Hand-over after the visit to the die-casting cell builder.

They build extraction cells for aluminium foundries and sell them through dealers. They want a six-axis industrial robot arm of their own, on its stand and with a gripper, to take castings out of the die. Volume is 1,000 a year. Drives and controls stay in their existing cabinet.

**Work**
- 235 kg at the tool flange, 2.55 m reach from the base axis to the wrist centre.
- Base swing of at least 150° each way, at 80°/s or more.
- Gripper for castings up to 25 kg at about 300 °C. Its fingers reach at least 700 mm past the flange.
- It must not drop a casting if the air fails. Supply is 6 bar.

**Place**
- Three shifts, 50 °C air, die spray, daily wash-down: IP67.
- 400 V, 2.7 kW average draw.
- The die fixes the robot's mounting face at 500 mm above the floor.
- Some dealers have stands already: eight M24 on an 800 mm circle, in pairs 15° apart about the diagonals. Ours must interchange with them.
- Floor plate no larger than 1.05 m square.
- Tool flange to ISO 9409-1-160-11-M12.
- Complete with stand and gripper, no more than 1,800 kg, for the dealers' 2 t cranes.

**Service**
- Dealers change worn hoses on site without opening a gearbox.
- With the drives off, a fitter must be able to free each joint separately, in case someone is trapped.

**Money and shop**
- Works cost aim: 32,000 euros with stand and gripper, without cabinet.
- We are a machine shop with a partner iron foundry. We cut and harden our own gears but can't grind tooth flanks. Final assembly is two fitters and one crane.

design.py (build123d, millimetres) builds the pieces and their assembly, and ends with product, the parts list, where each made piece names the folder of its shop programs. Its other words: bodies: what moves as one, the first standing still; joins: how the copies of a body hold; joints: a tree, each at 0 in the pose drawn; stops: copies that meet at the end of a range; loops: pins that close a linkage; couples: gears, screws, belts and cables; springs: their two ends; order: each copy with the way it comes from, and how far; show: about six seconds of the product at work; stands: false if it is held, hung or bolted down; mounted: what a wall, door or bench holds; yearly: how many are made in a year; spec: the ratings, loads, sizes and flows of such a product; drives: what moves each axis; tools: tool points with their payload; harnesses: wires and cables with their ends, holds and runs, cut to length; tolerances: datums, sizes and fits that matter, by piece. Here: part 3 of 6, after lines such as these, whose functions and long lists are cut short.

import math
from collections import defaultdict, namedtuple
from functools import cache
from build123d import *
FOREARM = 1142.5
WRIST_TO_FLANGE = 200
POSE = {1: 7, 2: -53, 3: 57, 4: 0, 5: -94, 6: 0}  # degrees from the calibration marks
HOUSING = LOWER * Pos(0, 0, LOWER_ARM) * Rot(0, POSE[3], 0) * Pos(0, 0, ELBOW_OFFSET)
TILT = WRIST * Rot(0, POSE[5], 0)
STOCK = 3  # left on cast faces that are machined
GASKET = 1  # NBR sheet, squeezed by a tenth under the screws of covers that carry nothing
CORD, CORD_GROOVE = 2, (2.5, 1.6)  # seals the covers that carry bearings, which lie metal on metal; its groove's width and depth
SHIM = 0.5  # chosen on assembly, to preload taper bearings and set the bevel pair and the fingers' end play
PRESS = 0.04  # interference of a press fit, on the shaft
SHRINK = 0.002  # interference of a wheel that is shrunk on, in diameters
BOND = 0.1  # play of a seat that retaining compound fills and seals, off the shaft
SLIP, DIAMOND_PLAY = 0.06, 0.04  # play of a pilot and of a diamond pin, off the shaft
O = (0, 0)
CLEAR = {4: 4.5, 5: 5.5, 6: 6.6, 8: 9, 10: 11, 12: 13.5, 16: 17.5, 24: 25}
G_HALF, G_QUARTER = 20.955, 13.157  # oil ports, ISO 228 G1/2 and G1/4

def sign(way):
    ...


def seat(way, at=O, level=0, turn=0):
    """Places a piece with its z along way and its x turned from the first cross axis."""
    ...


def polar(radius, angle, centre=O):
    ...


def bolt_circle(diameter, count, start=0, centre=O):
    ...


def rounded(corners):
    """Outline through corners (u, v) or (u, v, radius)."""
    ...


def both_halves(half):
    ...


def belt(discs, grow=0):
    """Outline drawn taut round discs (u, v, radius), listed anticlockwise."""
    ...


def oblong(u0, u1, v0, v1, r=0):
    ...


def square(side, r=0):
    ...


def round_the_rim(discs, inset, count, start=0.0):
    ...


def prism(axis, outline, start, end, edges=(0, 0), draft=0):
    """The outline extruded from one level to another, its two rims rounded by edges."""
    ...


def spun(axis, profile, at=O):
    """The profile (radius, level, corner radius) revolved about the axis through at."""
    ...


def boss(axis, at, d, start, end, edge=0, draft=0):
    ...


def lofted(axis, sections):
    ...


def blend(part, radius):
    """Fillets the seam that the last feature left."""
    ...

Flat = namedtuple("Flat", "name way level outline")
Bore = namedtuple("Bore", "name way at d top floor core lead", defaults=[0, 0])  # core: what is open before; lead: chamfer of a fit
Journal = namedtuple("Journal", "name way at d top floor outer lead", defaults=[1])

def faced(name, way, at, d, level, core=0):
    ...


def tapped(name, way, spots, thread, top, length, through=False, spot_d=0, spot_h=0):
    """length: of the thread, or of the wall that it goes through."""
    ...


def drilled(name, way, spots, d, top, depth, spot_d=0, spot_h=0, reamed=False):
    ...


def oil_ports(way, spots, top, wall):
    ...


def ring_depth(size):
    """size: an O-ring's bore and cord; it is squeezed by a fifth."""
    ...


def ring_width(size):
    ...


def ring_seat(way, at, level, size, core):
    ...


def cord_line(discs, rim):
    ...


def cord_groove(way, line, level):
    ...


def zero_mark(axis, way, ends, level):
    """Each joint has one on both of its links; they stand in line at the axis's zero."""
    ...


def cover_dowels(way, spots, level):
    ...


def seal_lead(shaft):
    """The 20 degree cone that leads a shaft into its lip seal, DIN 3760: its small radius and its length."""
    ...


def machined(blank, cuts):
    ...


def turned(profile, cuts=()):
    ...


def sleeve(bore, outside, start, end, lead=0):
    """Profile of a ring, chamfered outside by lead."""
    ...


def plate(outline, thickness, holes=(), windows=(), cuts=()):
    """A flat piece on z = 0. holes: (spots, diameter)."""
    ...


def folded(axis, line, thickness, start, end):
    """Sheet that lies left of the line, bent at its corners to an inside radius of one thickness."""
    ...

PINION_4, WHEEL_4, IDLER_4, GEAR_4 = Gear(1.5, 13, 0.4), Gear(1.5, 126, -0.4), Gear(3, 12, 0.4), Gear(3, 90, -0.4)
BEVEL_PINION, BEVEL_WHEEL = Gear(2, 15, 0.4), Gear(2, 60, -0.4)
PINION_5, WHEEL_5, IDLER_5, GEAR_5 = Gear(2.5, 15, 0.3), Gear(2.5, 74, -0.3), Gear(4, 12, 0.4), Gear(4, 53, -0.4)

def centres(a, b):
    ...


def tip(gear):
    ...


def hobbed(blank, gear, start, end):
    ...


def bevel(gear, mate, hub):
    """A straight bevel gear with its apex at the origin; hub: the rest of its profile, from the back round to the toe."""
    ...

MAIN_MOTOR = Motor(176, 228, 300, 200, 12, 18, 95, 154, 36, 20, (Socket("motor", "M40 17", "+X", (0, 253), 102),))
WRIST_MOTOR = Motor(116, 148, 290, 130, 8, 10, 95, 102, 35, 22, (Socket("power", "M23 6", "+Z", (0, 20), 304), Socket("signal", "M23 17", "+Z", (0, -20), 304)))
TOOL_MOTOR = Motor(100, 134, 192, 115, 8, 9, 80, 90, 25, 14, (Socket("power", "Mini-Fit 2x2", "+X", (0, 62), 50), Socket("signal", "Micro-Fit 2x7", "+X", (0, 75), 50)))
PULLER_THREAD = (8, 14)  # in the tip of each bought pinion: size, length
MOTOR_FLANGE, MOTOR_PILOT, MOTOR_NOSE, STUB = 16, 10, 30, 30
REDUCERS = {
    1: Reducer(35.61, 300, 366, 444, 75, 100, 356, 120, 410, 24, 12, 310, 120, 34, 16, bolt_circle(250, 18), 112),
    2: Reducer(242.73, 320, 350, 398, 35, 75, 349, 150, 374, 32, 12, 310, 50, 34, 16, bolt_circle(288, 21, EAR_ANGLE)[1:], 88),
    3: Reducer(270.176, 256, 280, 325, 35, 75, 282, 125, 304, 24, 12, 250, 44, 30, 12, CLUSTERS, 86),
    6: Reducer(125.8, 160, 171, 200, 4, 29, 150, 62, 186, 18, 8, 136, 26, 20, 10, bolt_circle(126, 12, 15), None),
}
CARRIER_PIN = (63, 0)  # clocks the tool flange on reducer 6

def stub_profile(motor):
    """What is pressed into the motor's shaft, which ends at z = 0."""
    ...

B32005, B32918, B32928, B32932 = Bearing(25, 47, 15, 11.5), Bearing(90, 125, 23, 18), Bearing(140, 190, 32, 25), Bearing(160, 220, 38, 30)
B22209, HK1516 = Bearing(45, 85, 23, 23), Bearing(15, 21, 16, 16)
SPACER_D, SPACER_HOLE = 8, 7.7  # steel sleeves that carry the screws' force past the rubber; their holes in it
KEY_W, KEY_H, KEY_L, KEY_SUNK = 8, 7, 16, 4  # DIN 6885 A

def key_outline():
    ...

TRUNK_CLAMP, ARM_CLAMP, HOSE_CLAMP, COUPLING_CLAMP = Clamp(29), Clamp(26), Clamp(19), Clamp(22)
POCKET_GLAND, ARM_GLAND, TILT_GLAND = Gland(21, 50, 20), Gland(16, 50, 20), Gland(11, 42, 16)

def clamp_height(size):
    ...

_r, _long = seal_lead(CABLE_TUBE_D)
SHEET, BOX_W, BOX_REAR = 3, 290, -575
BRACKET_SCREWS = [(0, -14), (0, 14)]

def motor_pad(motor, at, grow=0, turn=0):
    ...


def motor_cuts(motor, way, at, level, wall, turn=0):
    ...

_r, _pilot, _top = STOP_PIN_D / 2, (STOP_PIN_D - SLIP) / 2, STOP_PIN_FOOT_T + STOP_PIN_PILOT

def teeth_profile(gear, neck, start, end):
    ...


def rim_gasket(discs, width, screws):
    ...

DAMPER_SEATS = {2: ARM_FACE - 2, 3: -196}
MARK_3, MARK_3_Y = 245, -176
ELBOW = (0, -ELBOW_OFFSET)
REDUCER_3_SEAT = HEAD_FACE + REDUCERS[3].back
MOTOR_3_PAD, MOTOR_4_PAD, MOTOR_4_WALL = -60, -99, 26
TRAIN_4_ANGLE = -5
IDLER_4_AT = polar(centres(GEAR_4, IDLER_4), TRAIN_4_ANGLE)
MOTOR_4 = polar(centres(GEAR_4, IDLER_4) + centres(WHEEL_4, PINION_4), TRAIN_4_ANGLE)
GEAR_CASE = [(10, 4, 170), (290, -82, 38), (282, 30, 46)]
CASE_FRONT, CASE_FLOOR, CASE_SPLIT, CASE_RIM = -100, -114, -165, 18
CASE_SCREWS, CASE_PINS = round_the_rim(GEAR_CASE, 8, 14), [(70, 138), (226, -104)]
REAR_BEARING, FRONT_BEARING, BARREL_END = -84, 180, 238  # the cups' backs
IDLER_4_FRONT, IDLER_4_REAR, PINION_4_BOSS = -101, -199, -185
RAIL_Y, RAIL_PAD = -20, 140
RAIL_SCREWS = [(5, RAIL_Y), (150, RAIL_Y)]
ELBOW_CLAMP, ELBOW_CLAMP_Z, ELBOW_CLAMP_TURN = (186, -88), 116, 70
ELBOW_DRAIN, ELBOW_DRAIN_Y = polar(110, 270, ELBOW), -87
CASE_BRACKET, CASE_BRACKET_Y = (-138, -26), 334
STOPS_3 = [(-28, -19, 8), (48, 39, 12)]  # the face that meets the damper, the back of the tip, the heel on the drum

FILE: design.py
@cache
def arm_housing_casting():
    with BuildPart() as barrel:
        add(spun("X", [(0, CASE_FRONT - 5), (150, CASE_FRONT - 5), (134, -50, 120), (127, 196, 10), (133, 204, 6), (132, BARREL_END + STOCK, 5), (0, BARREL_END + STOCK)]))
        add(prism("Y", oblong(-130, 104, -300, -104, 12), MOTOR_3_PAD - 4, 200), mode=Mode.SUBTRACT)  # room for motor 3
    with BuildPart() as room:
        add(spun("X", [(0, -70), (118, -70, 10), (112, 166, 10), (0, 166)]))
        add([prism("Y", oblong(-130, 118, -300, -90, 20), -200, 200), boss("Y", ELBOW, 330, -200, -86)], mode=Mode.SUBTRACT)
        add([boss("Z", at, 28, 124, 105, 4, 8) for at in RAIL_SCREWS], mode=Mode.SUBTRACT)  # keep the rail's screw holes out of the oil
    spigot, pilot = REDUCERS[3].spigot / 2 - STOCK, MAIN_MOTOR.pilot / 2 - STOCK
    with BuildPart() as part:
        add(barrel.part)
        add(spun("Y", [(0, REDUCER_3_SEAT - STOCK), (167, REDUCER_3_SEAT - STOCK), (168, -135, 20), (156, -86, 22), (0, -82)], ELBOW))
        add(prism("Y", rounded([(-96, -150, 20), (140, -210, 30), (222, -60, 30), (150, -10, 60), (-96, 50, 20)]), -70, -122, (0, 18)))  # web from the drum to the barrel
        add(prism("X", belt(GEAR_CASE), CASE_SPLIT - STOCK, CASE_FRONT, (0, 16)))
        add(prism("Y", motor_pad(MAIN_MOTOR, ELBOW, 2), -90, MOTOR_3_PAD + STOCK))
        add(boss("X", IDLER_4_AT, 68, CASE_FRONT - 2, -92, 4))
        for face, back, heel in STOPS_3:  # buttresses, their tips as wide as the dampers
            add(prism("Y", rounded([(*polar(r, a, ELBOW), 6) for r, a in ((158, face), (257, face), (257, back), (160, heel))]), REDUCER_3_SEAT + 2, -116, (4, 4)))
            add(prism("Y", rounded([(*polar(r, a, ELBOW), 6) for r, a in ((210, face), (257, face), (257, back), (210, back))]), DAMPER_SEATS[3] + 6, REDUCER_3_SEAT + 12, (3, 0)))
        add([prism("Z", oblong(x - 19, x + 19, -52, 78, 12), 90, RAIL_PAD + STOCK, draft=2) for x, _ in RAIL_SCREWS])
        add(boss("Z", ELBOW_CLAMP, 32, 70, ELBOW_CLAMP_Z + 2, 0, 4))
        add(prism("Y", oblong(-14, 14, -28, 28, 8).moved(Pos(*CASE_BRACKET)), 320, CASE_BRACKET_Y, draft=5))
        add(prism("Y", oblong(128, 222, -50, 50, 12), 105, 142, (0, 5), 3))  # calibration pad
        add(room.part, mode=Mode.SUBTRACT)
        add(prism("X", belt(GEAR_CASE, -CASE_RIM), CASE_SPLIT - 9, CASE_FLOOR, (0, 3)), mode=Mode.SUBTRACT)
        add([prism("X", motor_pad(WRIST_MOTOR, MOTOR_4, 2), MOTOR_4_PAD - MOTOR_4_WALL, MOTOR_4_PAD + STOCK), *(boss("X", at, 20, CASE_FLOOR + 2, CASE_SPLIT - STOCK) for at in CASE_PINS)])
        add(spun("X", [(0, -120), (92, -120), (92, REAR_BEARING - STOCK), (86, REAR_BEARING - STOCK), (86, 130), (101, 150), (101, FRONT_BEARING + STOCK), (107, FRONT_BEARING + STOCK), (107, 250), (0, 250)]), mode=Mode.SUBTRACT)
        add(spun("Y", [(0, -190), (spigot, -190), (spigot, -122), (124, -106, 8), (pilot + 14, -100, 8), (pilot, -84), (pilot, MOTOR_3_PAD + 5), (0, MOTOR_3_PAD + 5)], ELBOW), mode=Mode.SUBTRACT)
        add(boss("X", MOTOR_4, WRIST_MOTOR.pilot - 2 * STOCK, -130, -80), mode=Mode.SUBTRACT)
    return part.part


def cup_seat(way, at, top, floor):
    """Blind seat of a 32005 cup, relieved under the cone."""
    return [Bore("bearing seat", way, at, B32005.outside, top, floor, 0, 0.5), Bore("bearing relief", way, at, 39, floor, floor - sign(way) * 1.5)]


ARM_HOUSING_CUTS = [
    Flat("cover face", "-X", CASE_SPLIT, belt(GEAR_CASE, 3)),
    Bore("rear bearing seat", "-X", O, B32928.outside, CASE_FLOOR, REAR_BEARING, 172, 1),
    *cup_seat("-X", IDLER_4_AT, CASE_FLOOR, IDLER_4_FRONT),
    tapped("cover screws", "-X", CASE_SCREWS, 6, CASE_SPLIT, 15),
    cover_dowels("-X", CASE_PINS, CASE_SPLIT),
    faced("barrel end", "+X", O, 270, BARREL_END, 214),
    Bore("seal seat", "+X", O, 230, BARREL_END, BARREL_END - 16, 214, 1),
    Bore("front bearing seat", "+X", O, B32932.outside, BARREL_END - 16, FRONT_BEARING, 202, 1),
    *motor_cuts(WRIST_MOTOR, "+X", MOTOR_4, MOTOR_4_PAD, MOTOR_4_WALL + 1),
    faced("drum", "-Y", ELBOW, 342, REDUCER_3_SEAT, REDUCERS[3].spigot - 2 * STOCK),
    Bore("reducer 3 seat", "-Y", ELBOW, REDUCERS[3].spigot + SLIP, REDUCER_3_SEAT, -123, REDUCERS[3].spigot - 2 * STOCK, 1),
    tapped("reducer 3 screws", "-Y", bolt_circle(REDUCERS[3].pcd, REDUCERS[3].screws, 0, ELBOW), 12, REDUCER_3_SEAT, 22),
    zero_mark(3, "-Y", [polar(r, MARK_3, ELBOW) for r in (165, 171)], REDUCER_3_SEAT),
    *motor_cuts(MAIN_MOTOR, "+Y", ELBOW, MOTOR_3_PAD, 14),
    oil_ports("+Y", [ELBOW_DRAIN], ELBOW_DRAIN_Y, 19),
    tapped("bracket screws", "+Y", [(CASE_BRACKET[0], CASE_BRACKET[1] + z) for _, z in BRACKET_SCREWS], 6, CASE_BRACKET_Y, 10),
    zero_mark(4, "+Z", [(BARREL_END - 24, 0), (BARREL_END + 4, 0)], 132),
    *(faced("rail pad", "+Z", (x, y), 50, RAIL_PAD) for x, _ in RAIL_SCREWS for y in range(-38, 65, 34)),
    tapped("rail and equipment screws", "+Z", RAIL_SCREWS + [(x, 56) for x, _ in RAIL_SCREWS], 10, RAIL_PAD, 23),
    tapped("clamp stud", "+Z", [ELBOW_CLAMP], 8, ELBOW_CLAMP_Z, 13, False, 28, 3),
]


def make_arm_housing():
    return machined(arm_housing_casting(), ARM_HOUSING_CUTS)


COVER_4_FACE, COVER_4_FLANGE, COVER_4_BACK, COVER_4_END = CASE_SPLIT, 13, -222, -298
COVER_4_PORTS = [(140, 74), (250, -74)]
ENTRY_T, ENTRY_SCREWS, ENTRY_RING = 8, bolt_circle(140, 4, 45), (112, 2)  # the plate that closes the forearm


@cache
def axis_4_cover_casting():
    with BuildPart() as part:
        add(prism("X", belt(GEAR_CASE), COVER_4_FACE + STOCK, COVER_4_BACK, (0, 22), 4))
        add(spun("X", [(0, -200), (120, -200), (118, -264, 14), (90, COVER_4_END - STOCK, 6), (0, COVER_4_END - STOCK)]))
        blend(part, 6)
        add(prism("X", belt(GEAR_CASE, -CASE_RIM), COVER_4_FACE + 9, COVER_4_BACK + 12, (0, 12), 3), mode=Mode.SUBTRACT)
        add(spun("X", [(0, -200), (110, -200), (107, -260, 10), (90, COVER_4_END + 18, 6), (50, COVER_4_END + 18), (48.4, -320), (0, -320)]), mode=Mode.SUBTRACT)
        add([boss("X", IDLER_4_AT, 70, COVER_4_BACK + 6, IDLER_4_REAR + 13, 0, 3), boss("X", MOTOR_4, 42, COVER_4_BACK + 6, PINION_4_BOSS, 0, 3)])
        add([boss("X", at, 24, COVER_4_BACK + 8, COVER_4_FACE + STOCK, 0, 2) for at in CASE_PINS])
    return part.part


AXIS_4_COVER_CUTS = [
    Flat("joint face", "+X", COVER_4_FACE, belt(GEAR_CASE, 3)),
    *cup_seat("+X", IDLER_4_AT, IDLER_4_REAR + 13, IDLER_4_REAR),
    Bore("needle bearing seat", "+X", MOTOR_4, HK1516.outside, PINION_4_BOSS, PINION_4_BOSS - HK1516.width, 0, 0.5),
    Bore("pinion relief", "+X", MOTOR_4, 18, PINION_4_BOSS - HK1516.width, PINION_4_BOSS - HK1516.width - 3),
    cord_groove("+X", cord_line(GEAR_CASE, CASE_RIM), COVER_4_FACE),
    cover_dowels("+X", CASE_PINS, COVER_4_FACE),
    faced("end", "-X", O, 190, COVER_4_END, 98),
    ring_seat("-X", O, COVER_4_END, ENTRY_RING, 98),
    Bore("seal seat", "-X", O, 110, COVER_4_END + ring_depth(ENTRY_RING), COVER_4_END + 14, 98, 1),
    tapped("entry plate screws", "-X", ENTRY_SCREWS, 6, COVER_4_END, 10),
    drilled("screw holes", "-X", CASE_SCREWS, CLEAR[6], COVER_4_FACE - COVER_4_FLANGE, COVER_4_FLANGE + 1, 16, 44),
    oil_ports("-X", COVER_4_PORTS, COVER_4_BACK + 1, 12),
]


def make_axis_4_cover():
    return machined(axis_4_cover_casting(), AXIS_4_COVER_CUTS)


def make_cable_entry_plate():
    return plate(Face(Wire.make_circle(84)), ENTRY_T, [(ENTRY_SCREWS, CLEAR[6]), ([O], ARM_GLAND.hole)])


def make_cord(discs, rim):
    """Drawn as squeezed in its groove"""
    line = cord_line(discs, rim)
    return plate(Face(line.offset_2d(CORD / 2)), CORD_GROOVE[1], windows=[Face(line.offset_2d(-CORD / 2))])


# The gears of axis 4 have z along the housing's x
TUBE_REAR = -120
GEAR_4_TURN = TRAIN_4_ANGLE + 180 / GEAR_4.teeth
GEAR_4_TEETH, IDLER_4_TEETH, WHEEL_4_TEETH = (-157, -117), (-159, IDLER_4_FRONT - B32005.width), (-181, -159)
GEAR_4_PCD, GEAR_4_SEAT = 116, -146
SHIM_4, GEAR_4_RING = REAR_BEARING - B32928.width - SHIM, (96, 2)
AXIS_4_GEAR = [(45, GEAR_4_TEETH[0]), (tip(GEAR_4), GEAR_4_TEETH[0]), (tip(GEAR_4), GEAR_4_TEETH[1]), (79, GEAR_4_TEETH[1]), (79, SHIM_4), (70.05, SHIM_4), (70.05, TUBE_REAR),
               (ring_width(GEAR_4_RING) / 2, TUBE_REAR), *((r, TUBE_REAR - ring_depth(GEAR_4_RING)) for r in (ring_width(GEAR_4_RING) / 2, 45))]
AXIS_4_GEAR_CUTS = [drilled("screw holes", "-Z", bolt_circle(GEAR_4_PCD, 12), CLEAR[10], GEAR_4_SEAT, 27, 17.5, GEAR_4_SEAT - GEAR_4_TEETH[0])]
JOURNAL = (B32005.bore + 0.02) / 2  # k6
KEY_4 = (25, -171)  # seat diameter, middle
WHEEL_4_SEAT, WHEEL_4_HUB = KEY_4[0] * (1 + SHRINK) / 2, IDLER_4_REAR + B32005.width + SHIM
AXIS_4_IDLER_SHAFT = [(0, IDLER_4_REAR), (JOURNAL - 1, IDLER_4_REAR), (JOURNAL, IDLER_4_REAR + 1), (JOURNAL, WHEEL_4_HUB), (WHEEL_4_SEAT, WHEEL_4_HUB),
                      (WHEEL_4_SEAT, IDLER_4_TEETH[0]), (tip(IDLER_4), IDLER_4_TEETH[0]), (tip(IDLER_4), IDLER_4_TEETH[1]),
                      (JOURNAL, IDLER_4_TEETH[1]), (JOURNAL, IDLER_4_FRONT - 1), (JOURNAL - 1, IDLER_4_FRONT), (0, IDLER_4_FRONT)]
AXIS_4_IDLER_WHEEL = [(12.5, WHEEL_4_HUB), (17, WHEEL_4_HUB), (17, WHEEL_4_TEETH[0]), (tip(WHEEL_4), WHEEL_4_TEETH[0]), (tip(WHEEL_4), WHEEL_4_TEETH[1]), (13.3, WHEEL_4_TEETH[1]), (12.5, WHEEL_4_TEETH[1] - 0.8)]
PINION_4_TEETH = (MOTOR_4_PAD - MOTOR_NOSE - WHEEL_4_TEETH[1] - 1, MOTOR_4_PAD - MOTOR_NOSE - WHEEL_4_TEETH[0] + 1)
# A puller grips behind the collar; the neck is as long as the hob needs to run out; the hardened tip runs in the needle bearing of the cover.
PINION_4_NECK, PINION_4_TIP, _r = 16.8, MOTOR_4_PAD - MOTOR_NOSE - PINION_4_BOSS + HK1516.width + 1, HK1516.bore / 2
AXIS_4_PINION = [*stub_profile(WRIST_MOTOR), (12, 0), (12, 4), (15, 4), (15, 7), (PINION_4_NECK / 2, PINION_4_TEETH[0] - 15), *teeth_profile(PINION_4, PINION_4_NECK, *PINION_4_TEETH),
                 (_r, PINION_4_TEETH[1]), (_r, PINION_4_TIP - 1), (_r - 1, PINION_4_TIP), (0, PINION_4_TIP)]
LEAD_90, CONE_90 = seal_lead(90)
SLEEVE_D = 90
CABLE_SLEEVE = [(41, COVER_4_END + 1), (LEAD_90, COVER_4_END + 1), (SLEEVE_D / 2, COVER_4_END + 1 + CONE_90), (SLEEVE_D / 2, GEAR_4_TEETH[0] - 1), ((SLEEVE_D - BOND) / 2, GEAR_4_TEETH[0]),
                *sleeve(82, SLEEVE_D - BOND, GEAR_4_TEETH[0], TUBE_REAR - 2, 1)[3:]]


def with_key_seat(shaft, key):
    d, z = key
    with BuildPart() as part:
        add(shaft)
        add(prism("X", key_outline().moved(Pos(0, z)), d / 2 - KEY_SUNK, d / 2 + 1), mode=Mode.SUBTRACT)
    return part.part


def keyway_depth(key):
    return key[0] / 2 + KEY_H - KEY_SUNK + 0.3


def with_keyway(wheel, key):
    with BuildPart() as part:
        add(wheel)
        add(prism("Z", oblong(0, keyway_depth(key), -KEY_W / 2, KEY_W / 2), -300, 300), mode=Mode.SUBTRACT)
    return part.part


def make_axis_4_gear():
    return hobbed(turned(AXIS_4_GEAR, AXIS_4_GEAR_CUTS), GEAR_4, *GEAR_4_TEETH)


def make_axis_4_idler_shaft():
    return hobbed(with_key_seat(turned(AXIS_4_IDLER_SHAFT), KEY_4), IDLER_4, *IDLER_4_TEETH)


def make_axis_4_idler_wheel():
    return hobbed(with_keyway(turned(AXIS_4_IDLER_WHEEL), KEY_4), WHEEL_4, *WHEEL_4_TEETH)


def make_axis_4_pinion():
    return hobbed(turned(AXIS_4_PINION), PINION_4, *PINION_4_TEETH)


def make_cable_sleeve():
    return turned(CABLE_SLEEVE)


# ---------------------------------------------------------------- tube shaft
WRIST_REAR = -490  # from the wrist centre
TUBE_END = FOREARM + WRIST_REAR
TUBE_R, TUBE_BORE, TUBE_FLANGE, WRIST_R, WRIST_PILOT = 87, 77, 28, 116, 180
WRIST_SPIGOT, WRIST_RING = 8, (180, 2)  # an O-ring round the spigot seals the joint
TUBE_SHOULDER = FRONT_BEARING + B32932.width
WRIST_SCREWS, WRIST_PIN = bolt_circle(204, 12, 15), polar(102, 90)
HATCH_Y, HATCH_X, HATCH, HOLDER_X, HOLDER = 88, 410, (138, 56), 528, 58
HATCH_SCREWS = [(sx * 59, sy * 19) for sx in (-1, 1) for sy in (-1, 1)]
HATCH_WINDOW = (-48, 48, -17, 17, 12)
TUBE_CLAMP_X, TUBE_CLAMP_Y, TUBE_CLAMP_BOSS = 300, 64, 94
SEAL_RING_BORE, SEAL_TRACK, SEAL_RING_END = 188, 200, 241


@cache
def tube_shaft_casting():
    back = TUBE_END - TUBE_FLANGE
    with BuildPart() as part:
        add(spun("X", [(0, TUBE_REAR - STOCK), (73, TUBE_REAR - STOCK), (73, -70), (77, 168), (83, 176), (83, TUBE_SHOULDER - STOCK), (97, TUBE_SHOULDER - STOCK), (97, 239), (103, 239), (103, 242), (110, 242, 2), (110, 254, 6),
                       (TUBE_R, 284, 50), (TUBE_R, back, 4), (WRIST_R, back, 2), (WRIST_R, TUBE_END + STOCK), (93, TUBE_END + STOCK), (93, TUBE_END + WRIST_SPIGOT + STOCK), (0, TUBE_END + WRIST_SPIGOT + STOCK)]).rotate(Axis.X, -90))
        add([prism("Y", oblong(328, 570, -35, 35, 14), s * 70, s * (HATCH_Y + 2), draft=5) for s in (-1, 1)])
        add(spun("X", [(0, -130), (45, -130), (45, -88, 6), (59, -66, 20), (64, 215, 60), (TUBE_BORE, 300, 60), (TUBE_BORE, 670), (0, 670)]).rotate(Axis.X, -90), mode=Mode.SUBTRACT)
        add(prism("Y", oblong(*HATCH_WINDOW).moved(Pos(HATCH_X, 0)), -100, 100), mode=Mode.SUBTRACT)
        add(boss("Y", (TUBE_CLAMP_X, 0), 26, TUBE_CLAMP_BOSS, TUBE_CLAMP_Y, 2))
    return part.part


TUBE_SHAFT_CUTS = [
    faced("spigot end", "+X", O, 190, TUBE_END + WRIST_SPIGOT, 2 * TUBE_BORE),
    Journal("wrist spigot", "+X", O, WRIST_PILOT - 0.15, TUBE_END + WRIST_SPIGOT, TUBE_END, 2 * WRIST_R + 2),
    drilled("wrist screws", "+X", WRIST_SCREWS, CLEAR[12], TUBE_END, TUBE_FLANGE + 1),
    drilled("dowel hole", "+X", [WRIST_PIN], 12, TUBE_END, 18, reamed=True),
    faced("rear end", "-X", O, 150, TUBE_REAR, 90),
    Journal("rear bearing seat", "-X", O, B32928.bore + 0.02, TUBE_REAR, REAR_BEARING + 4, 148),
    Journal("front bearing seat", "-X", O, B32932.bore + 0.02, 170, TUBE_SHOULDER, 208, 0),
    Journal("seal ring seat", "-X", O, SEAL_RING_BORE + 2 * PRESS, TUBE_SHOULDER, SEAL_RING_END, 208, 0),
    tapped("gear screws", "-X", bolt_circle(GEAR_4_PCD, 12, GEAR_4_TURN), 10, TUBE_REAR, 22),
    drilled("clamp screw", "+Y", [(TUBE_CLAMP_X, 0)], CLEAR[8], TUBE_CLAMP_BOSS, TUBE_CLAMP_BOSS - TUBE_CLAMP_Y + 1),
    zero_mark(4, "+Z", [(238, 0), (258, 0)], 110),
    *(cut for way in ("+Y", "-Y") for cut in (
        Flat("hatch face", way, sign(way) * HATCH_Y, oblong(324, 574, -38, 38, 14)),
        tapped("hatch screws", way, [(HATCH_X + x, z) for x, z in HATCH_SCREWS] + [(HOLDER_X, 0)], 6, sign(way) * HATCH_Y, 14, True))),
]


def make_tube_shaft():
    return machined(tube_shaft_casting(), TUBE_SHAFT_CUTS)


_r, _long = seal_lead(SEAL_TRACK)
SEAL_RING = [(SEAL_RING_BORE / 2, TUBE_SHOULDER), (_r, TUBE_SHOULDER), (SEAL_TRACK / 2, TUBE_SHOULDER + 0.75 * _long), (SEAL_TRACK / 2, SEAL_RING_END),
             (SEAL_RING_BORE / 2 + 1, SEAL_RING_END), (SEAL_RING_BORE / 2, SEAL_RING_END - 1)]


def make_seal_ring():  # the stainless track of the front seal
    return turned(SEAL_RING)


def hatch_outline():
    return oblong(-HATCH[0] / 2, HATCH[0] / 2, -HATCH[1] / 2, HATCH[1] / 2, 12)


def make_tube_cover():
    return plate(hatch_outline(), SHEET, [(HATCH_SCREWS, CLEAR[6])])


def make_tube_cover_gasket():
    return plate(hatch_outline(), GASKET, [(HATCH_SCREWS, CLEAR[6])], [oblong(*HATCH_WINDOW)])


def make_holder_plate():
    return plate(square(HOLDER, 8), SHEET, [([O], CLEAR[6])])


# ---------------------------------------------------------------- wrist: the origin is where axes 4, 5 and 6 meet
IDLER_5_AT = (-centres(GEAR_5, IDLER_5), 0)
BEVEL_AT = (IDLER_5_AT[0] - centres(WHEEL_5, PINION_5), 0)
GEAR_CHEEK = [(0, 0, 132), (-205, 0, 119)]

CABLE_CHEEK = [(0, 0, 120), (-240, 12, 100), (-398, 0, 60), (-240, -12, 100)]
CHEEK_IN, CHEEK_FLOOR, CHEEK_SPLIT, CHEEK_RIM = 88, 103, 140, 14
GEAR_RIM, GEAR_COVER_PINS = 17, [(-86, 103), (-268, -72)]
HUB_IN, HUB_CUP = 72, 85
HUB_OUT = HUB_CUP + B32918.width
HUB_END = HUB_OUT - 0.5  # faced with the bearing seat; the trunnion's brim turns 1 over it
TILT_FLANGE_R, TILT_FLANGE_BACK, TILT_PLAY = 100, 134, 4.5  # the play lies between two raw castings
GEAR_COVER_SCREWS = round_the_rim(GEAR_CHEEK, CHEEK_RIM / 2, 14, 0.35)
CABLE_COVER_SCREWS = round_the_rim(CABLE_CHEEK, CHEEK_RIM / 2, 10, 0.3)
WRIST_ROWS = [(-450, 113, 113, 108), (-380, 114, 114, 105), (-310, 122, 115, 80), (-240, 126, 113, 52), (-160, 126, 111, 44)]  # x, half width, half height, corner
MOTOR_5_PAD, THROAT = -345, -164
MOTOR_5_FLANGE = MOTOR_5_PAD - SHIM  # the bevel pair meshes 23 beyond the end of the motor's shaft
BEVEL_CAP_D, BEVEL_CAP_Y, BEVEL_CAP_RING = 130, CHEEK_FLOOR - 2, (130, 2)
BEVEL_CAP_SCREWS = bolt_circle(148, 4, 45)
IDLER_5_IN, COVER_CUPS, BEVEL_CUP = -92, -191, 65  # the cups' backs
CHEEK_CLAMPS = {"cheek": ((-122, -68), 0), "cheek entry": ((-330, -44), -25)}  # place, turn; on both sides of the plugs of motor 6
DAMPER_5_Y, DAMPER_5_T, DAMPER_5_SCREWS = 76, 20, [(-138, -40), (-138, 40)]
STOP_5, OVERRUN_5, STOP_FACE = 120.5, 125, 66  # the tilt housing meets the dampers, and the iron; its stop faces from axis 6


def damper_5_outline(back, shy=0):
    nose, heel = (polar(STOP_FACE + shy, STOP_5 + 90, polar(along, STOP_5)) for along in (74, 128 - shy))
    return both_halves([(*nose, 4), (*heel, 4), (back + 2, 50, 8), (back, 30)])


def throat(grow=0):
    return prism("Y", rounded([(THROAT - grow, -76 - grow / 3, 30), (THROAT - grow, 76 + grow / 3, 30), (THROAT - 46 - grow, 150), (200, 150), (200, -150), (THROAT - 46 - grow, -150)]), -130, 130)


def flange_room(grow=0):
    back, r = TILT_FLANGE_BACK - TILT_PLAY - grow, TILT_FLANGE_R + TILT_PLAY + grow
    drum = spun("X", [(0, back), (r, back, 2 + grow), (r, 250), (0, 250)]).rotate(Axis.X, 90)
    return [drum.rotate(Axis.Y, s * (OVERRUN_5 - 1)) for s in (-1, 1)]


@cache
def wrist_housing_casting():
    wall = 12
    with BuildPart() as swing:
        back, half = TILT_FLANGE_BACK - TILT_PLAY + 0.5, TILT_FLANGE_R + TILT_PLAY + 0.5
        add(spun("Y", [(back, -half), (260, -half), (260, half), (back, half)]))
        add(prism("Y", rounded([O, polar(400, OVERRUN_5), (-500, 0), polar(400, -OVERRUN_5)]), -110, 110), mode=Mode.SUBTRACT)
        add(flange_room())
    ledges = [prism("Y", belt(discs, -8), s * (CHEEK_FLOOR - 4), s * CHEEK_SPLIT) & drum for discs, s in ((GEAR_CHEEK, -1), (CABLE_CHEEK, 1)) for drum in flange_room(8)]
    with BuildPart() as room:  # the room of motor 5 and the oil room of the bevel pair, with the motor's wall between them
        add([prism("Z", oblong(-438, MOTOR_5_PAD - STOCK, -98, CHEEK_IN - 1, 8), -120, 120), prism("Z", oblong(MOTOR_5_PAD + 24, -140, -90, 80, 8), -120, 120)])
        add(lofted("X", [(x, oblong(wall - w, w - wall, wall - h, h - wall, r - wall)) for x, w, h, r in WRIST_ROWS]), mode=Mode.INTERSECT)
        add([throat(10), *flange_room(9)], mode=Mode.SUBTRACT)
    with BuildPart() as part:
        add(lofted("X", [(x, oblong(-w, w, -h, h, r)) for x, w, h, r in WRIST_ROWS]))
        add(throat(), mode=Mode.SUBTRACT)
        add(spun("X", [(0, WRIST_REAR - STOCK), (WRIST_R + 1, WRIST_REAR - STOCK), (WRIST_R + 1, -446, 10), (104, -424), (0, -424)]).rotate(Axis.X, -45))
        add(prism("Y", belt(GEAR_CHEEK), -CHEEK_SPLIT - STOCK, -CHEEK_IN, (0, 18)))
        add(prism("Y", belt(CABLE_CHEEK), CHEEK_SPLIT + STOCK, CHEEK_IN, (0, 14)))
        add(prism("Y", belt([(-300, 0, 80), (-372, 0, 64)]), -80, -130, (0, 20), 6))  # swell behind the gear cover
        add(prism("Z", oblong(-482, -392, -26, 26, 8), 107, 121, (0, 3)))  # calibration pad
        add(prism("Y", belt(GEAR_CHEEK, -GEAR_RIM), -150, -CHEEK_FLOOR, (0, 12)), mode=Mode.SUBTRACT)
        add([boss("Y", at, 22, 2 - CHEEK_FLOOR, -CHEEK_SPLIT - STOCK) for at in GEAR_COVER_PINS])
        add(prism("Y", belt(CABLE_CHEEK, -CHEEK_RIM), 150, CHEEK_FLOOR, (0, 10)), mode=Mode.SUBTRACT)
        add(ledges)  # keep the cheeks' wall over the flange's room
        add(swing.part, mode=Mode.SUBTRACT)
        add([spun("Y", [(0, s * (HUB_END + STOCK)), (73, s * (HUB_END + STOCK)), (71, s * HUB_IN, 4), (0, s * HUB_IN)]) for s in (-1, 1)])
        add([prism("Y", damper_5_outline(THROAT - 6, 4), s * (CHEEK_IN + 2), s * DAMPER_5_Y) for s in (-1, 1)])
        add(room.part, mode=Mode.SUBTRACT)
        add([boss("Y", O, 104, -120, 120), boss("Y", BEVEL_AT, 56, -110, -80), boss("Y", BEVEL_AT, BEVEL_CAP_D - 2 * STOCK, 70, 110)], mode=Mode.SUBTRACT)
        pilot = WRIST_MOTOR.pilot / 2 - STOCK
        add(spun("X", [(0, -500), (82, -500), (81, -430), (pilot, -430), (pilot, MOTOR_5_PAD + 30), (0, MOTOR_5_PAD + 30)]).rotate(Axis.X, -90), mode=Mode.SUBTRACT)
        add(prism("Z", rounded([(-470, 60), (-352, 60), (-352, 94, 6), (-340, 108), (-436, 108), (-440, 88, 8), (-470, 78)]), -17, 17), mode=Mode.SUBTRACT)  # way for the lead of axis 6
    return part.part


def cheek_cuts(way, discs, screws):
    s = sign(way)
    return [Flat("cover face", way, s * CHEEK_SPLIT, belt(discs, 3)),
            faced("hub end", way, O, 150, s * HUB_END, 104),
            Bore("tilt bearing seat", way, O, B32918.outside, s * HUB_END, s * HUB_CUP, 104, 1),
            Bore("tilt seal seat", way, O, 110, s * HUB_CUP, s * (HUB_IN - 1), 104, 0.5),
            tapped("cover screws", way, screws, 6, s * CHEEK_SPLIT, 13),
            tapped("damper screws", way, DAMPER_5_SCREWS, 6, s * (DAMPER_5_Y + 14), 14, True, 8, CHEEK_FLOOR - DAMPER_5_Y - 13)]


WRIST_HOUSING_CUTS = [
    *cheek_cuts("-Y", GEAR_CHEEK, GEAR_COVER_SCREWS),
    *cup_seat("-Y", IDLER_5_AT, -CHEEK_FLOOR, IDLER_5_IN),
    cover_dowels("-Y", GEAR_COVER_PINS, -CHEEK_SPLIT),
    *cheek_cuts("+Y", CABLE_CHEEK, CABLE_COVER_SCREWS),
    tapped("clamp stud", "+Y", [at for at, _ in CHEEK_CLAMPS.values()], 8, BEVEL_CAP_Y, BEVEL_CAP_Y - CHEEK_IN, True, 20, 3),
    Bore("cap face", "+Y", BEVEL_AT, 170, CHEEK_FLOOR + 1, BEVEL_CAP_Y, BEVEL_CAP_D - 2 * STOCK),
    ring_seat("+Y", BEVEL_AT, BEVEL_CAP_Y, BEVEL_CAP_RING, BEVEL_CAP_D - 2 * STOCK),
    Bore("cap seat", "+Y", BEVEL_AT, BEVEL_CAP_D, BEVEL_CAP_Y - ring_depth(BEVEL_CAP_RING), 69, BEVEL_CAP_D - 2 * STOCK, 0.5),
    tapped("cap screws", "+Y", [(BEVEL_AT[0] + x, z) for x, z in BEVEL_CAP_SCREWS], 8, BEVEL_CAP_Y, 13),
    faced("rear face", "-X", O, 2 * WRIST_R + 6, WRIST_REAR, 160),
    ring_seat("-X", O, WRIST_REAR, WRIST_RING, 160),
    Bore("tube pilot", "-X", O, WRIST_PILOT, WRIST_REAR + ring_depth(WRIST_RING), WRIST_REAR + WRIST_SPIGOT + 1, 160, 0.3),
    faced("motor pad", "-X", O, 156, MOTOR_5_PAD, WRIST_MOTOR.pilot - 2 * STOCK),
    *motor_cuts(WRIST_MOTOR, "-X", O, MOTOR_5_PAD, 25)[1:],
    tapped("tube screws", "-X", WRIST_SCREWS, 12, WRIST_REAR, 25),
    drilled("dowel hole", "-X", [WRIST_PIN], 12, WRIST_REAR, 16, reamed=True),
    zero_mark(5, "+X", [(-128, 0), (-92, 0)], GEAR_CHEEK[0][2]),
]


def make_wrist_housing():
    return machined(wrist_housing_casting(), WRIST_HOUSING_CUTS)


COVER_FACE, COVER_GRIP, GEAR_COVER_TOP, CABLE_COVER_TOP = CHEEK_SPLIT + GASKET, 9, -191, 176
GEAR_COVER_PORTS, GEAR_COVER_PORT_Y, GEAR_COVER_SWELL = [(-140, -82)], GEAR_COVER_TOP + 2, GEAR_COVER_TOP - 8


@cache
def wrist_gear_cover_casting():
    with BuildPart() as part:
        add(prism("Y", belt(GEAR_CHEEK), STOCK - CHEEK_SPLIT, GEAR_COVER_TOP, (0, 30), 3))
        add(prism("Y", belt([(*IDLER_5_AT, 46), (BEVEL_AT[0] + 8, 0, 54)]), GEAR_COVER_TOP + 1, GEAR_COVER_SWELL, (0, 14), 55))  # swell over the bearings
        add(spun("Y", [(0, GEAR_COVER_TOP + 2), (99, GEAR_COVER_TOP + 2), (92, GEAR_COVER_TOP - 3, 6), (83, GEAR_COVER_TOP - 3, 4), (76, GEAR_COVER_SWELL, 8), (0, GEAR_COVER_SWELL)]))
        add(prism("Y", belt(GEAR_CHEEK, -GEAR_RIM), 9 - CHEEK_SPLIT, COVER_CUPS + 12, (0, 6), 3), mode=Mode.SUBTRACT)
        add(boss("Y", O, 150, -150, GEAR_COVER_SWELL + 13, 6, 10), mode=Mode.SUBTRACT)
        add([boss("Y", at, 22, COVER_CUPS + 10, STOCK - CHEEK_SPLIT, 0, 2) for at in GEAR_COVER_PINS])
    return part.part


WRIST_GEAR_COVER_CUTS = [
    Flat("joint face", "+Y", -CHEEK_SPLIT, belt(GEAR_CHEEK, 3)),
    *(cut for at in (IDLER_5_AT, BEVEL_AT) for cut in cup_seat("+Y", at, COVER_CUPS + 12, COVER_CUPS)),
    cord_groove("+Y", cord_line(GEAR_CHEEK, GEAR_RIM), -CHEEK_SPLIT),
    cover_dowels("+Y", GEAR_COVER_PINS, -CHEEK_SPLIT),
    drilled("screw holes", "-Y", GEAR_COVER_SCREWS, CLEAR[6], -CHEEK_SPLIT - COVER_GRIP, COVER_GRIP + 1, 15, 43),
    oil_ports("-Y", GEAR_COVER_PORTS, GEAR_COVER_PORT_Y, 11),
]


def make_wrist_gear_cover():
    return machined(wrist_gear_cover_casting(), WRIST_GEAR_COVER_CUTS)


@cache
def wrist_cable_cover_casting():
    with BuildPart() as part:
        add(prism("Y", belt(CABLE_CHEEK), COVER_FACE - STOCK, CABLE_COVER_TOP, (0, 22), 3))
        add(prism("Y", belt(CABLE_CHEEK, -CHEEK_RIM - 4), COVER_FACE - 9, CABLE_COVER_TOP - 7, (0, 12), 3), mode=Mode.SUBTRACT)
    return part.part


WRIST_CABLE_COVER_CUTS = [Flat("joint face", "-Y", COVER_FACE, belt(CABLE_CHEEK, 3)),
                          drilled("screw holes", "+Y", CABLE_COVER_SCREWS, CLEAR[6], COVER_FACE + COVER_GRIP, COVER_GRIP + 1, 17, 28)]


def make_wrist_cable_cover():
    return machined(wrist_cable_cover_casting(), WRIST_CABLE_COVER_CUTS)


def make_cable_cover_gasket():
    return rim_gasket(CABLE_CHEEK, CHEEK_RIM, CABLE_COVER_SCREWS)


def make_axis_5_damper():  # its back lies on the throat of the wrist
    return plate(damper_5_outline(THROAT + 0.2), DAMPER_5_T, [(DAMPER_5_SCREWS, SPACER_HOLE)])


# The gears of axis 5 have z along the wrist's y
TILT_W = 70  # half width of the tilt housing
GEAR_5_TEETH, IDLER_5_TEETH, WHEEL_5_TEETH, PINION_5_TEETH = (-154, -110), (-157, IDLER_5_IN - B32005.width), (-175, -157), (COVER_CUPS + B32005.width + SHIM, -155)
GEAR_5_PCD, GEAR_5_PIN_PCD, GEAR_5_WEB, GEAR_5_SEAT = 62, 72, -138, -125
GEAR_5_SCREWS, GEAR_5_PINS, TRUNNION_SCREWS = bolt_circle(GEAR_5_PCD, 8), bolt_circle(GEAR_5_PIN_PCD, 4, 22.5), bolt_circle(70, 8)
GEAR_5_TURN = (-POSE[5] * GEAR_5.teeth % 360) / GEAR_5.teeth  # brings a tooth toward the idler
AXIS_5_GEAR = [(0, GEAR_5_WEB), (76, GEAR_5_WEB), (84, GEAR_5_TEETH[0]), (tip(GEAR_5), GEAR_5_TEETH[0]), (tip(GEAR_5), GEAR_5_TEETH[1]), (51, GEAR_5_TEETH[1]), (51, -HUB_OUT), (45.01, -HUB_OUT),
               (45.01, -TILT_W - CONE_90), (LEAD_90, -TILT_W), (18 - SLIP, -TILT_W), (18 - SLIP, 3 - TILT_W), (17, 4 - TILT_W), (0, 4 - TILT_W)]
GEAR_5_RING, TRUNNION_RING = (14.5, 1.5), (9.5, 1.5)  # round each screw, on the hubs' faces, which lie outside the lip seals
AXIS_5_GEAR_CUTS = [drilled("screw holes", "-Z", GEAR_5_SCREWS, CLEAR[12], GEAR_5_SEAT, 56, 20, 13),
                    drilled("O-ring seats", "+Z", GEAR_5_SCREWS, CLEAR[12], -TILT_W - ring_depth(GEAR_5_RING), 7, ring_width(GEAR_5_RING), ring_depth(GEAR_5_RING)),
                    drilled("dowel holes", "+Z", GEAR_5_PINS, 8, -TILT_W, 12, reamed=True)]
KEY_5, KEY_BEVEL = (40, -166.5), (25, 33)  # the idler wheel's shrink seat holds 970 N m without its key, against 740 at peak
WHEEL_5_SEAT = KEY_5[0] * (1 + SHRINK) / 2
AXIS_5_IDLER_SHAFT = [(0, COVER_CUPS), (JOURNAL - 1, COVER_CUPS), (JOURNAL, COVER_CUPS + 1), (JOURNAL, PINION_5_TEETH[0]), (WHEEL_5_SEAT, PINION_5_TEETH[0]), (WHEEL_5_SEAT, IDLER_5_TEETH[0]), (tip(IDLER_5), IDLER_5_TEETH[0]),
                      (tip(IDLER_5), IDLER_5_TEETH[1]), (JOURNAL, IDLER_5_TEETH[1]), (JOURNAL, IDLER_5_IN - 1), (JOURNAL - 1, IDLER_5_IN), (0, IDLER_5_IN)]
_r = KEY_5[0] / 2
AXIS_5_IDLER_WHEEL = [(_r, WHEEL_5_TEETH[0]), (tip(WHEEL_5), WHEEL_5_TEETH[0]), (tip(WHEEL_5), WHEEL_5_TEETH[1]), (_r + 0.5, WHEEL_5_TEETH[1]), (_r, WHEEL_5_TEETH[1] - 0.5)]
BEVEL_SEAT, BEVEL_TOE, BEVEL_BACK = 16, 43, BEVEL_CUP - B32005.width - SHIM
BEVEL_WHEEL_SEAT = KEY_BEVEL[0] * (1 + SHRINK) / 2
BEVEL_SHAFT = [(0, COVER_CUPS), (JOURNAL - 1, COVER_CUPS), (JOURNAL, COVER_CUPS + 1), (JOURNAL, PINION_5_TEETH[0]), (tip(PINION_5), PINION_5_TEETH[0]), (tip(PINION_5), PINION_5_TEETH[1]),
               (16, PINION_5_TEETH[1]), (16, BEVEL_SEAT), (BEVEL_WHEEL_SEAT, BEVEL_SEAT), (BEVEL_WHEEL_SEAT, BEVEL_BACK), (JOURNAL, BEVEL_BACK), (JOURNAL, BEVEL_CUP - 1), (JOURNAL - 1, BEVEL_CUP), (0, BEVEL_CUP)]
BEVEL_CAP = [(B32005.outside / 2 + 0.5, BEVEL_CUP - 13), (33, BEVEL_CUP - 13), (40, 86), (BEVEL_CAP_D / 2 - 1, 86), ((BEVEL_CAP_D - SLIP) / 2, 87), ((BEVEL_CAP_D - SLIP) / 2, BEVEL_CAP_Y), (83, BEVEL_CAP_Y),
             (83, BEVEL_CAP_Y + 9), (82, BEVEL_CAP_Y + 10), (34, BEVEL_CAP_Y + 10), (32, BEVEL_CAP_Y + 8), (32, BEVEL_CAP_Y + 5), (0, BEVEL_CAP_Y + 5),
             (0, BEVEL_CUP + 2), (19.5, BEVEL_CUP + 2), (19.5, BEVEL_CUP), (B32005.outside / 2, BEVEL_CUP), (B32005.outside / 2, BEVEL_CUP - 12.5)]
BEVEL_CAP_CUTS = [drilled("screw holes", "+Z", BEVEL_CAP_SCREWS, CLEAR[8], BEVEL_CAP_Y + 10, 11)]
# The trunnion's nose goes through the tilt housing and presses an O-ring on motor 6, round its two sockets.
TRUNNION_PILOT, NOSE_RING, TRUNNION_NOSE, TILT_GLAND_Y = 54, (46, 3), TOOL_MOTOR.side / 2 + 0.3, 94
_r, _pilot, _shoulder = TILT_GLAND.hole / 2, (TRUNNION_PILOT - SLIP) / 2, TOOL_MOTOR.side / 2 + ring_depth(NOSE_RING)
TRUNNION = [(_r, TRUNNION_NOSE), (NOSE_RING[0] / 2, TRUNNION_NOSE), (NOSE_RING[0] / 2, _shoulder), (_pilot - 0.5, _shoulder), (_pilot, _shoulder + 0.5), (_pilot, TILT_W), (LEAD_90, TILT_W), (45.01, TILT_W + CONE_90),
            (45.01, HUB_OUT + SHIM), (69, HUB_OUT + SHIM), (69, HUB_OUT + 4), (66, HUB_OUT + 7), (26, HUB_OUT + 7), (25, TILT_GLAND_Y), (_r, TILT_GLAND_Y)]  # its brim keeps the bearing's grease in
TRUNNION_CUTS = [drilled("screw holes", "+Z", TRUNNION_SCREWS, CLEAR[8], HUB_OUT - 2, 37, 14.5, 9),
                 drilled("O-ring seats", "-Z", TRUNNION_SCREWS, CLEAR[8], TILT_W + ring_depth(TRUNNION_RING), 7, ring_width(TRUNNION_RING), ring_depth(TRUNNION_RING))]


def make_axis_5_gear():
    return hobbed(turned(AXIS_5_GEAR, AXIS_5_GEAR_CUTS), GEAR_5, *GEAR_5_TEETH)


def make_axis_5_idler_shaft():
    return hobbed(with_key_seat(turned(AXIS_5_IDLER_SHAFT), KEY_5), IDLER_5, *IDLER_5_TEETH)


def make_axis_5_idler_wheel():
    return hobbed(with_keyway(turned(AXIS_5_IDLER_WHEEL), KEY_5), WHEEL_5, *WHEEL_5_TEETH)


def make_bevel_shaft():
    return hobbed(with_key_seat(turned(BEVEL_SHAFT), KEY_BEVEL), PINION_5, *PINION_5_TEETH)


def make_bevel_wheel():
    hub = [(24, 30), (24, BEVEL_BACK - 3), (17, BEVEL_BACK - 3), (17, BEVEL_BACK), (12.5, BEVEL_BACK), (12.5, BEVEL_SEAT)]
    return with_keyway(bevel(BEVEL_WHEEL, BEVEL_PINION, [(58, 27), *hub, (40, BEVEL_SEAT)]), KEY_BEVEL)


def make_bevel_pinion():
    nose, (d, deep) = BEVEL_AT[0] - MOTOR_5_FLANGE - MOTOR_NOSE, PULLER_THREAD
    stub = [(r, nose - z) for r, z in reversed(stub_profile(WRIST_MOTOR))]
    return bevel(BEVEL_PINION, BEVEL_WHEEL, [(13, 64), (13, nose), *stub, (0, BEVEL_TOE + deep), (d / 2, BEVEL_TOE + deep), (d / 2, BEVEL_TOE)])


def make_motor_shim():  # sets the bevel pinion's mounting distance
    return plate(Face(Wire.make_circle(WRIST_MOTOR.corner / 2)), SHIM, [([O], WRIST_MOTOR.pilot + 2), (bolt_circle(WRIST_MOTOR.pcd, 4, 45), CLEAR[WRIST_MOTOR.screw])])


def make_bevel_bearing_cap():
    return turned(BEVEL_CAP, BEVEL_CAP_CUTS)


def make_support_trunnion():
    return turned(TRUNNION, TRUNNION_CUTS)


# ---------------------------------------------------------------- tilt housing and tool flange
FLANGE_T = 24
OUTPUT_6 = WRIST_TO_FLANGE - FLANGE_T
REDUCER_6_SEAT = OUTPUT_6 - REDUCERS[6].back
MOTOR_6_PAD, TILT_GAP = 70, 52
TILT_ARM = [(0, 0, 48), (96, -56, 8), (96, 56, 8)]  # each arm widens into its stop block, which begins at the motor's pad
TILT_PORT, TILT_PORT_Z = (106, 0), 83  # filler and drain, in the open between the cheeks


@cache
def tilt_housing_casting():
    spigot, pilot = REDUCERS[6].spigot / 2 - STOCK, TOOL_MOTOR.pilot / 2 - STOCK
    with BuildPart() as part:
        add(spun("X", [(0, MOTOR_6_PAD - STOCK), (67, MOTOR_6_PAD - STOCK), (68, 77, 6), (84, 96, 16), (85, TILT_FLANGE_BACK, 2), (TILT_FLANGE_R, TILT_FLANGE_BACK, 2),
                       (TILT_FLANGE_R, REDUCER_6_SEAT + STOCK), (0, REDUCER_6_SEAT + STOCK)]).rotate(Axis.X, -90))
        add([prism("Y", belt(TILT_ARM), s * TILT_GAP, s * (TILT_W + STOCK)) for s in (-1, 1)])
        add([prism("Y", oblong(MOTOR_6_PAD - STOCK, 131, -STOP_FACE, STOP_FACE, 4), s * 46, s * TILT_W, (3, 3)) for s in (-1, 1)])  # stop faces
        add(spun("X", [(0, 60), (pilot, 60), (pilot, 95), (spigot, 97, 6), (spigot, 160), (0, 160)]), mode=Mode.SUBTRACT)
    return part.part


TILT_HOUSING_CUTS = [
    faced("reducer face", "+X", O, 204, REDUCER_6_SEAT, REDUCERS[6].spigot - 2 * STOCK),
    Bore("reducer seat", "+X", O, REDUCERS[6].spigot + SLIP, REDUCER_6_SEAT, 112, REDUCERS[6].spigot - 2 * STOCK, 1),
    tapped("reducer screws", "+X", bolt_circle(REDUCERS[6].pcd, REDUCERS[6].screws, 10), 8, REDUCER_6_SEAT, 13, True),
    Flat("motor pad", "-X", MOTOR_6_PAD, oblong(0.5 - TILT_GAP, TILT_GAP - 0.5, -80, 80, 10)),
    *motor_cuts(TOOL_MOTOR, "-X", O, MOTOR_6_PAD, 27)[1:],
    faced("drive side", "-Y", O, 148, -TILT_W),
    Bore("gear pilot", "-Y", O, 36, -TILT_W, 5 - TILT_W, 0, 0.5),
    tapped("gear screws", "-Y", bolt_circle(GEAR_5_PCD, 8, -GEAR_5_TURN), 12, -TILT_W, TILT_W - TILT_GAP, True),
    drilled("dowel holes", "-Y", bolt_circle(GEAR_5_PIN_PCD, 4, -GEAR_5_TURN - 22.5), 8, -TILT_W, 12, reamed=True),
    zero_mark("5 and 6", "-Y", [(130, 0), (REDUCER_6_SEAT + 4, 0)], -TILT_FLANGE_R),
    faced("support side", "+Y", O, 152, TILT_W),
    Bore("trunnion pilot", "+Y", O, TRUNNION_PILOT, TILT_W, TILT_GAP - 1, 0, 0.5),
    tapped("trunnion screws", "+Y", TRUNNION_SCREWS, 8, TILT_W, TILT_W - TILT_GAP, True),
    *(tapped("oil port", way, [TILT_PORT], G_QUARTER, sign(way) * TILT_PORT_Z, 12, True, 20, 3) for way in ("+Z", "-Z")),
]


def make_tilt_housing():
    return machined(tilt_housing_casting(), TILT_HOUSING_CUTS)


# Tool face to ISO 9409-1-160-11-M12; z = 0 is that face.
TOOL_HOLES = bolt_circle(160, 12, 90)
_r, _rim = (REDUCERS[6].output + 0.04) / 2, -FLANGE_T - 3  # a collar centres it on the reducer's carrier
TOOL_FLANGE = [(0, -FLANGE_T), (_r, -FLANGE_T), (_r, _rim + 0.5), (_r + 0.5, _rim), (85, _rim), (85, -19.5), (86.5, -18), (99, -18), (100, -17), (100, -1), (99, 0), (51, 0), (50, -1), (50, -8), (0, -8)]
SCREW_RING = (13.1, 1.6)  # round each reducer screw
TOOL_FLANGE_CUTS = [tapped("tool screws", "+Z", TOOL_HOLES[1:], 12, 0, 13), drilled("dowel hole", "+Z", TOOL_HOLES[:1], 12, 0, 13, reamed=True),
                    drilled("reducer screws", "+Z", REDUCERS[6].out_spots, CLEAR[10], -11, 6, 17.5, 11),
                    drilled("carrier dowel", "-Z", [CARRIER_PIN], 8, -FLANGE_T, 11, reamed=True),
                    zero_mark(6, "-Z", [(-102, 0), (-94, 0)], -18),
                    drilled("O-ring seats", "-Z", REDUCERS[6].out_spots, CLEAR[10], ring_depth(SCREW_RING) - FLANGE_T, 7, ring_width(SCREW_RING), ring_depth(SCREW_RING))]


def make_tool_flange():
    return turned(TOOL_FLANGE, TOOL_FLANGE_CUTS)


# ---------------------------------------------------------------- hose rail
RISER, RISER_X, RAIL, RAIL_X, TUBE_WALL = 60, (-22, 177), 40, (-40, 822), 3
RAIL_Z = RAIL_PAD + RISER + RAIL / 2
RAIL_CLAMPS = (417, 805)
COUPLING_L, HOSE_COUPLING = 32, HOUSING * seat("+X", (RAIL_Y - RAIL / 2 - clamp_height(COUPLING_CLAMP), RAIL_Z), RAIL_CLAMPS[0], 90)  # where the hoses that wear begin
RISER_CUTS = [drilled("screw holes", "+Z", [(x, 0) for x, _ in RAIL_SCREWS], CLEAR[10], RISER / 2, RISER + 1)]
RAIL_CUTS = [drilled("screw holes", "+Z", [(x, 0) for x, _ in RAIL_SCREWS], CLEAR[10], RAIL / 2, RAIL + 1),
             drilled("clamp holes", "+Y", [(x, 0) for x in RAIL_CLAMPS], CLEAR[8], RAIL / 2, RAIL + 1),
             drilled("key holes", "+Z", [(x, 0) for x, _ in RAIL_SCREWS], 18, RAIL / 2, TUBE_WALL + 1),  # the screws bear on one wall only
             drilled("key holes", "+Y", [(x, 0) for x in RAIL_CLAMPS], 15, RAIL / 2, TUBE_WALL + 1)]


def square_tube(side, ends, cuts):
    with BuildPart() as part:
        add(prism("X", square(side, 2 * TUBE_WALL), *ends))
        add(prism("X", square(side - 2 * TUBE_WALL, TUBE_WALL), *ends), mode=Mode.SUBTRACT)
    return machined(part.part, cuts)


def make_rail_riser():
    return square_tube(RISER, RISER_X, RISER_CUTS)


def make_hose_rail():
    return square_tube(RAIL, RAIL_X, RAIL_CUTS)


# Under two screws of reducer 6, behind the flange. Its clamp parts the slack of axes 4 and 5 from that of axis 6, which keeps the loop short
HOSE_BRACKET_TURN, HOSE_BRACKET_LEG, HOSE_BRACKET_RISE, WRIST_CLAMP_TURN = -120, (-50, 166), 84, -46
HOSE_BRACKET_AXIS = (-HOSE_BRACKET_LEG[0], -HOSE_BRACKET_LEG[1])  # axis 6, seen from the leg
HOSE_BRACKET = TILT * seat("+X", O, OUTPUT_6 - REDUCERS[6].front, HOSE_BRACKET_TURN) * Pos(*HOSE_BRACKET_LEG)
HOSE_BRACKET_SCREWS = [polar(REDUCERS[6].pcd / 2, a - HOSE_BRACKET_TURN, HOSE_BRACKET_AXIS) for a in (-30, -10)]
HOSE_BRACKET_LINE = [(0, HOSE_BRACKET_RISE + 14), O, (80, 0)]


def make_hose_bracket():
    with BuildPart() as part:
        add(folded("Y", HOSE_BRACKET_LINE, SHEET, -110, 16))
        add(prism("Z", rounded([(0, 16), (0, -16), (8, -16), (8, -100), (62, -100), (62, -66, 10), (24, 16, 10)]), 0, 100), mode=Mode.INTERSECT)
        add(boss("Z", HOSE_BRACKET_AXIS, 171.5, 0, SHEET), mode=Mode.SUBTRACT)
        add([boss("Z", at, 8.4, 0, SHEET) for at in HOSE_BRACKET_SCREWS], mode=Mode.SUBTRACT)
        add(boss("X", (0, HOSE_BRACKET_RISE), CLEAR[8], 0, SHEET), mode=Mode.SUBTRACT)
    return part.part


# ---------------------------------------------------------------- gripper: x runs from the tool face
GRIP_PLATE, HEAD_PLATE, FINGER_T, LINK_T, PAD_T, ADAPTER_T = 20, 15, 20, 8, 8, 18
CYLINDER_SIDE, CYLINDER_X, GRIP_STROKE = 98, (420, 502), 16
CYLINDER_Y = -(GRIP_PLATE + CYLINDER_SIDE) / 2
GRIP_GAP = CYLINDER_SIDE - 4 * HEAD_PLATE
CYLINDER_SCREWS = [(x, z) for x in (470, 492) for z in (-38, 38)]
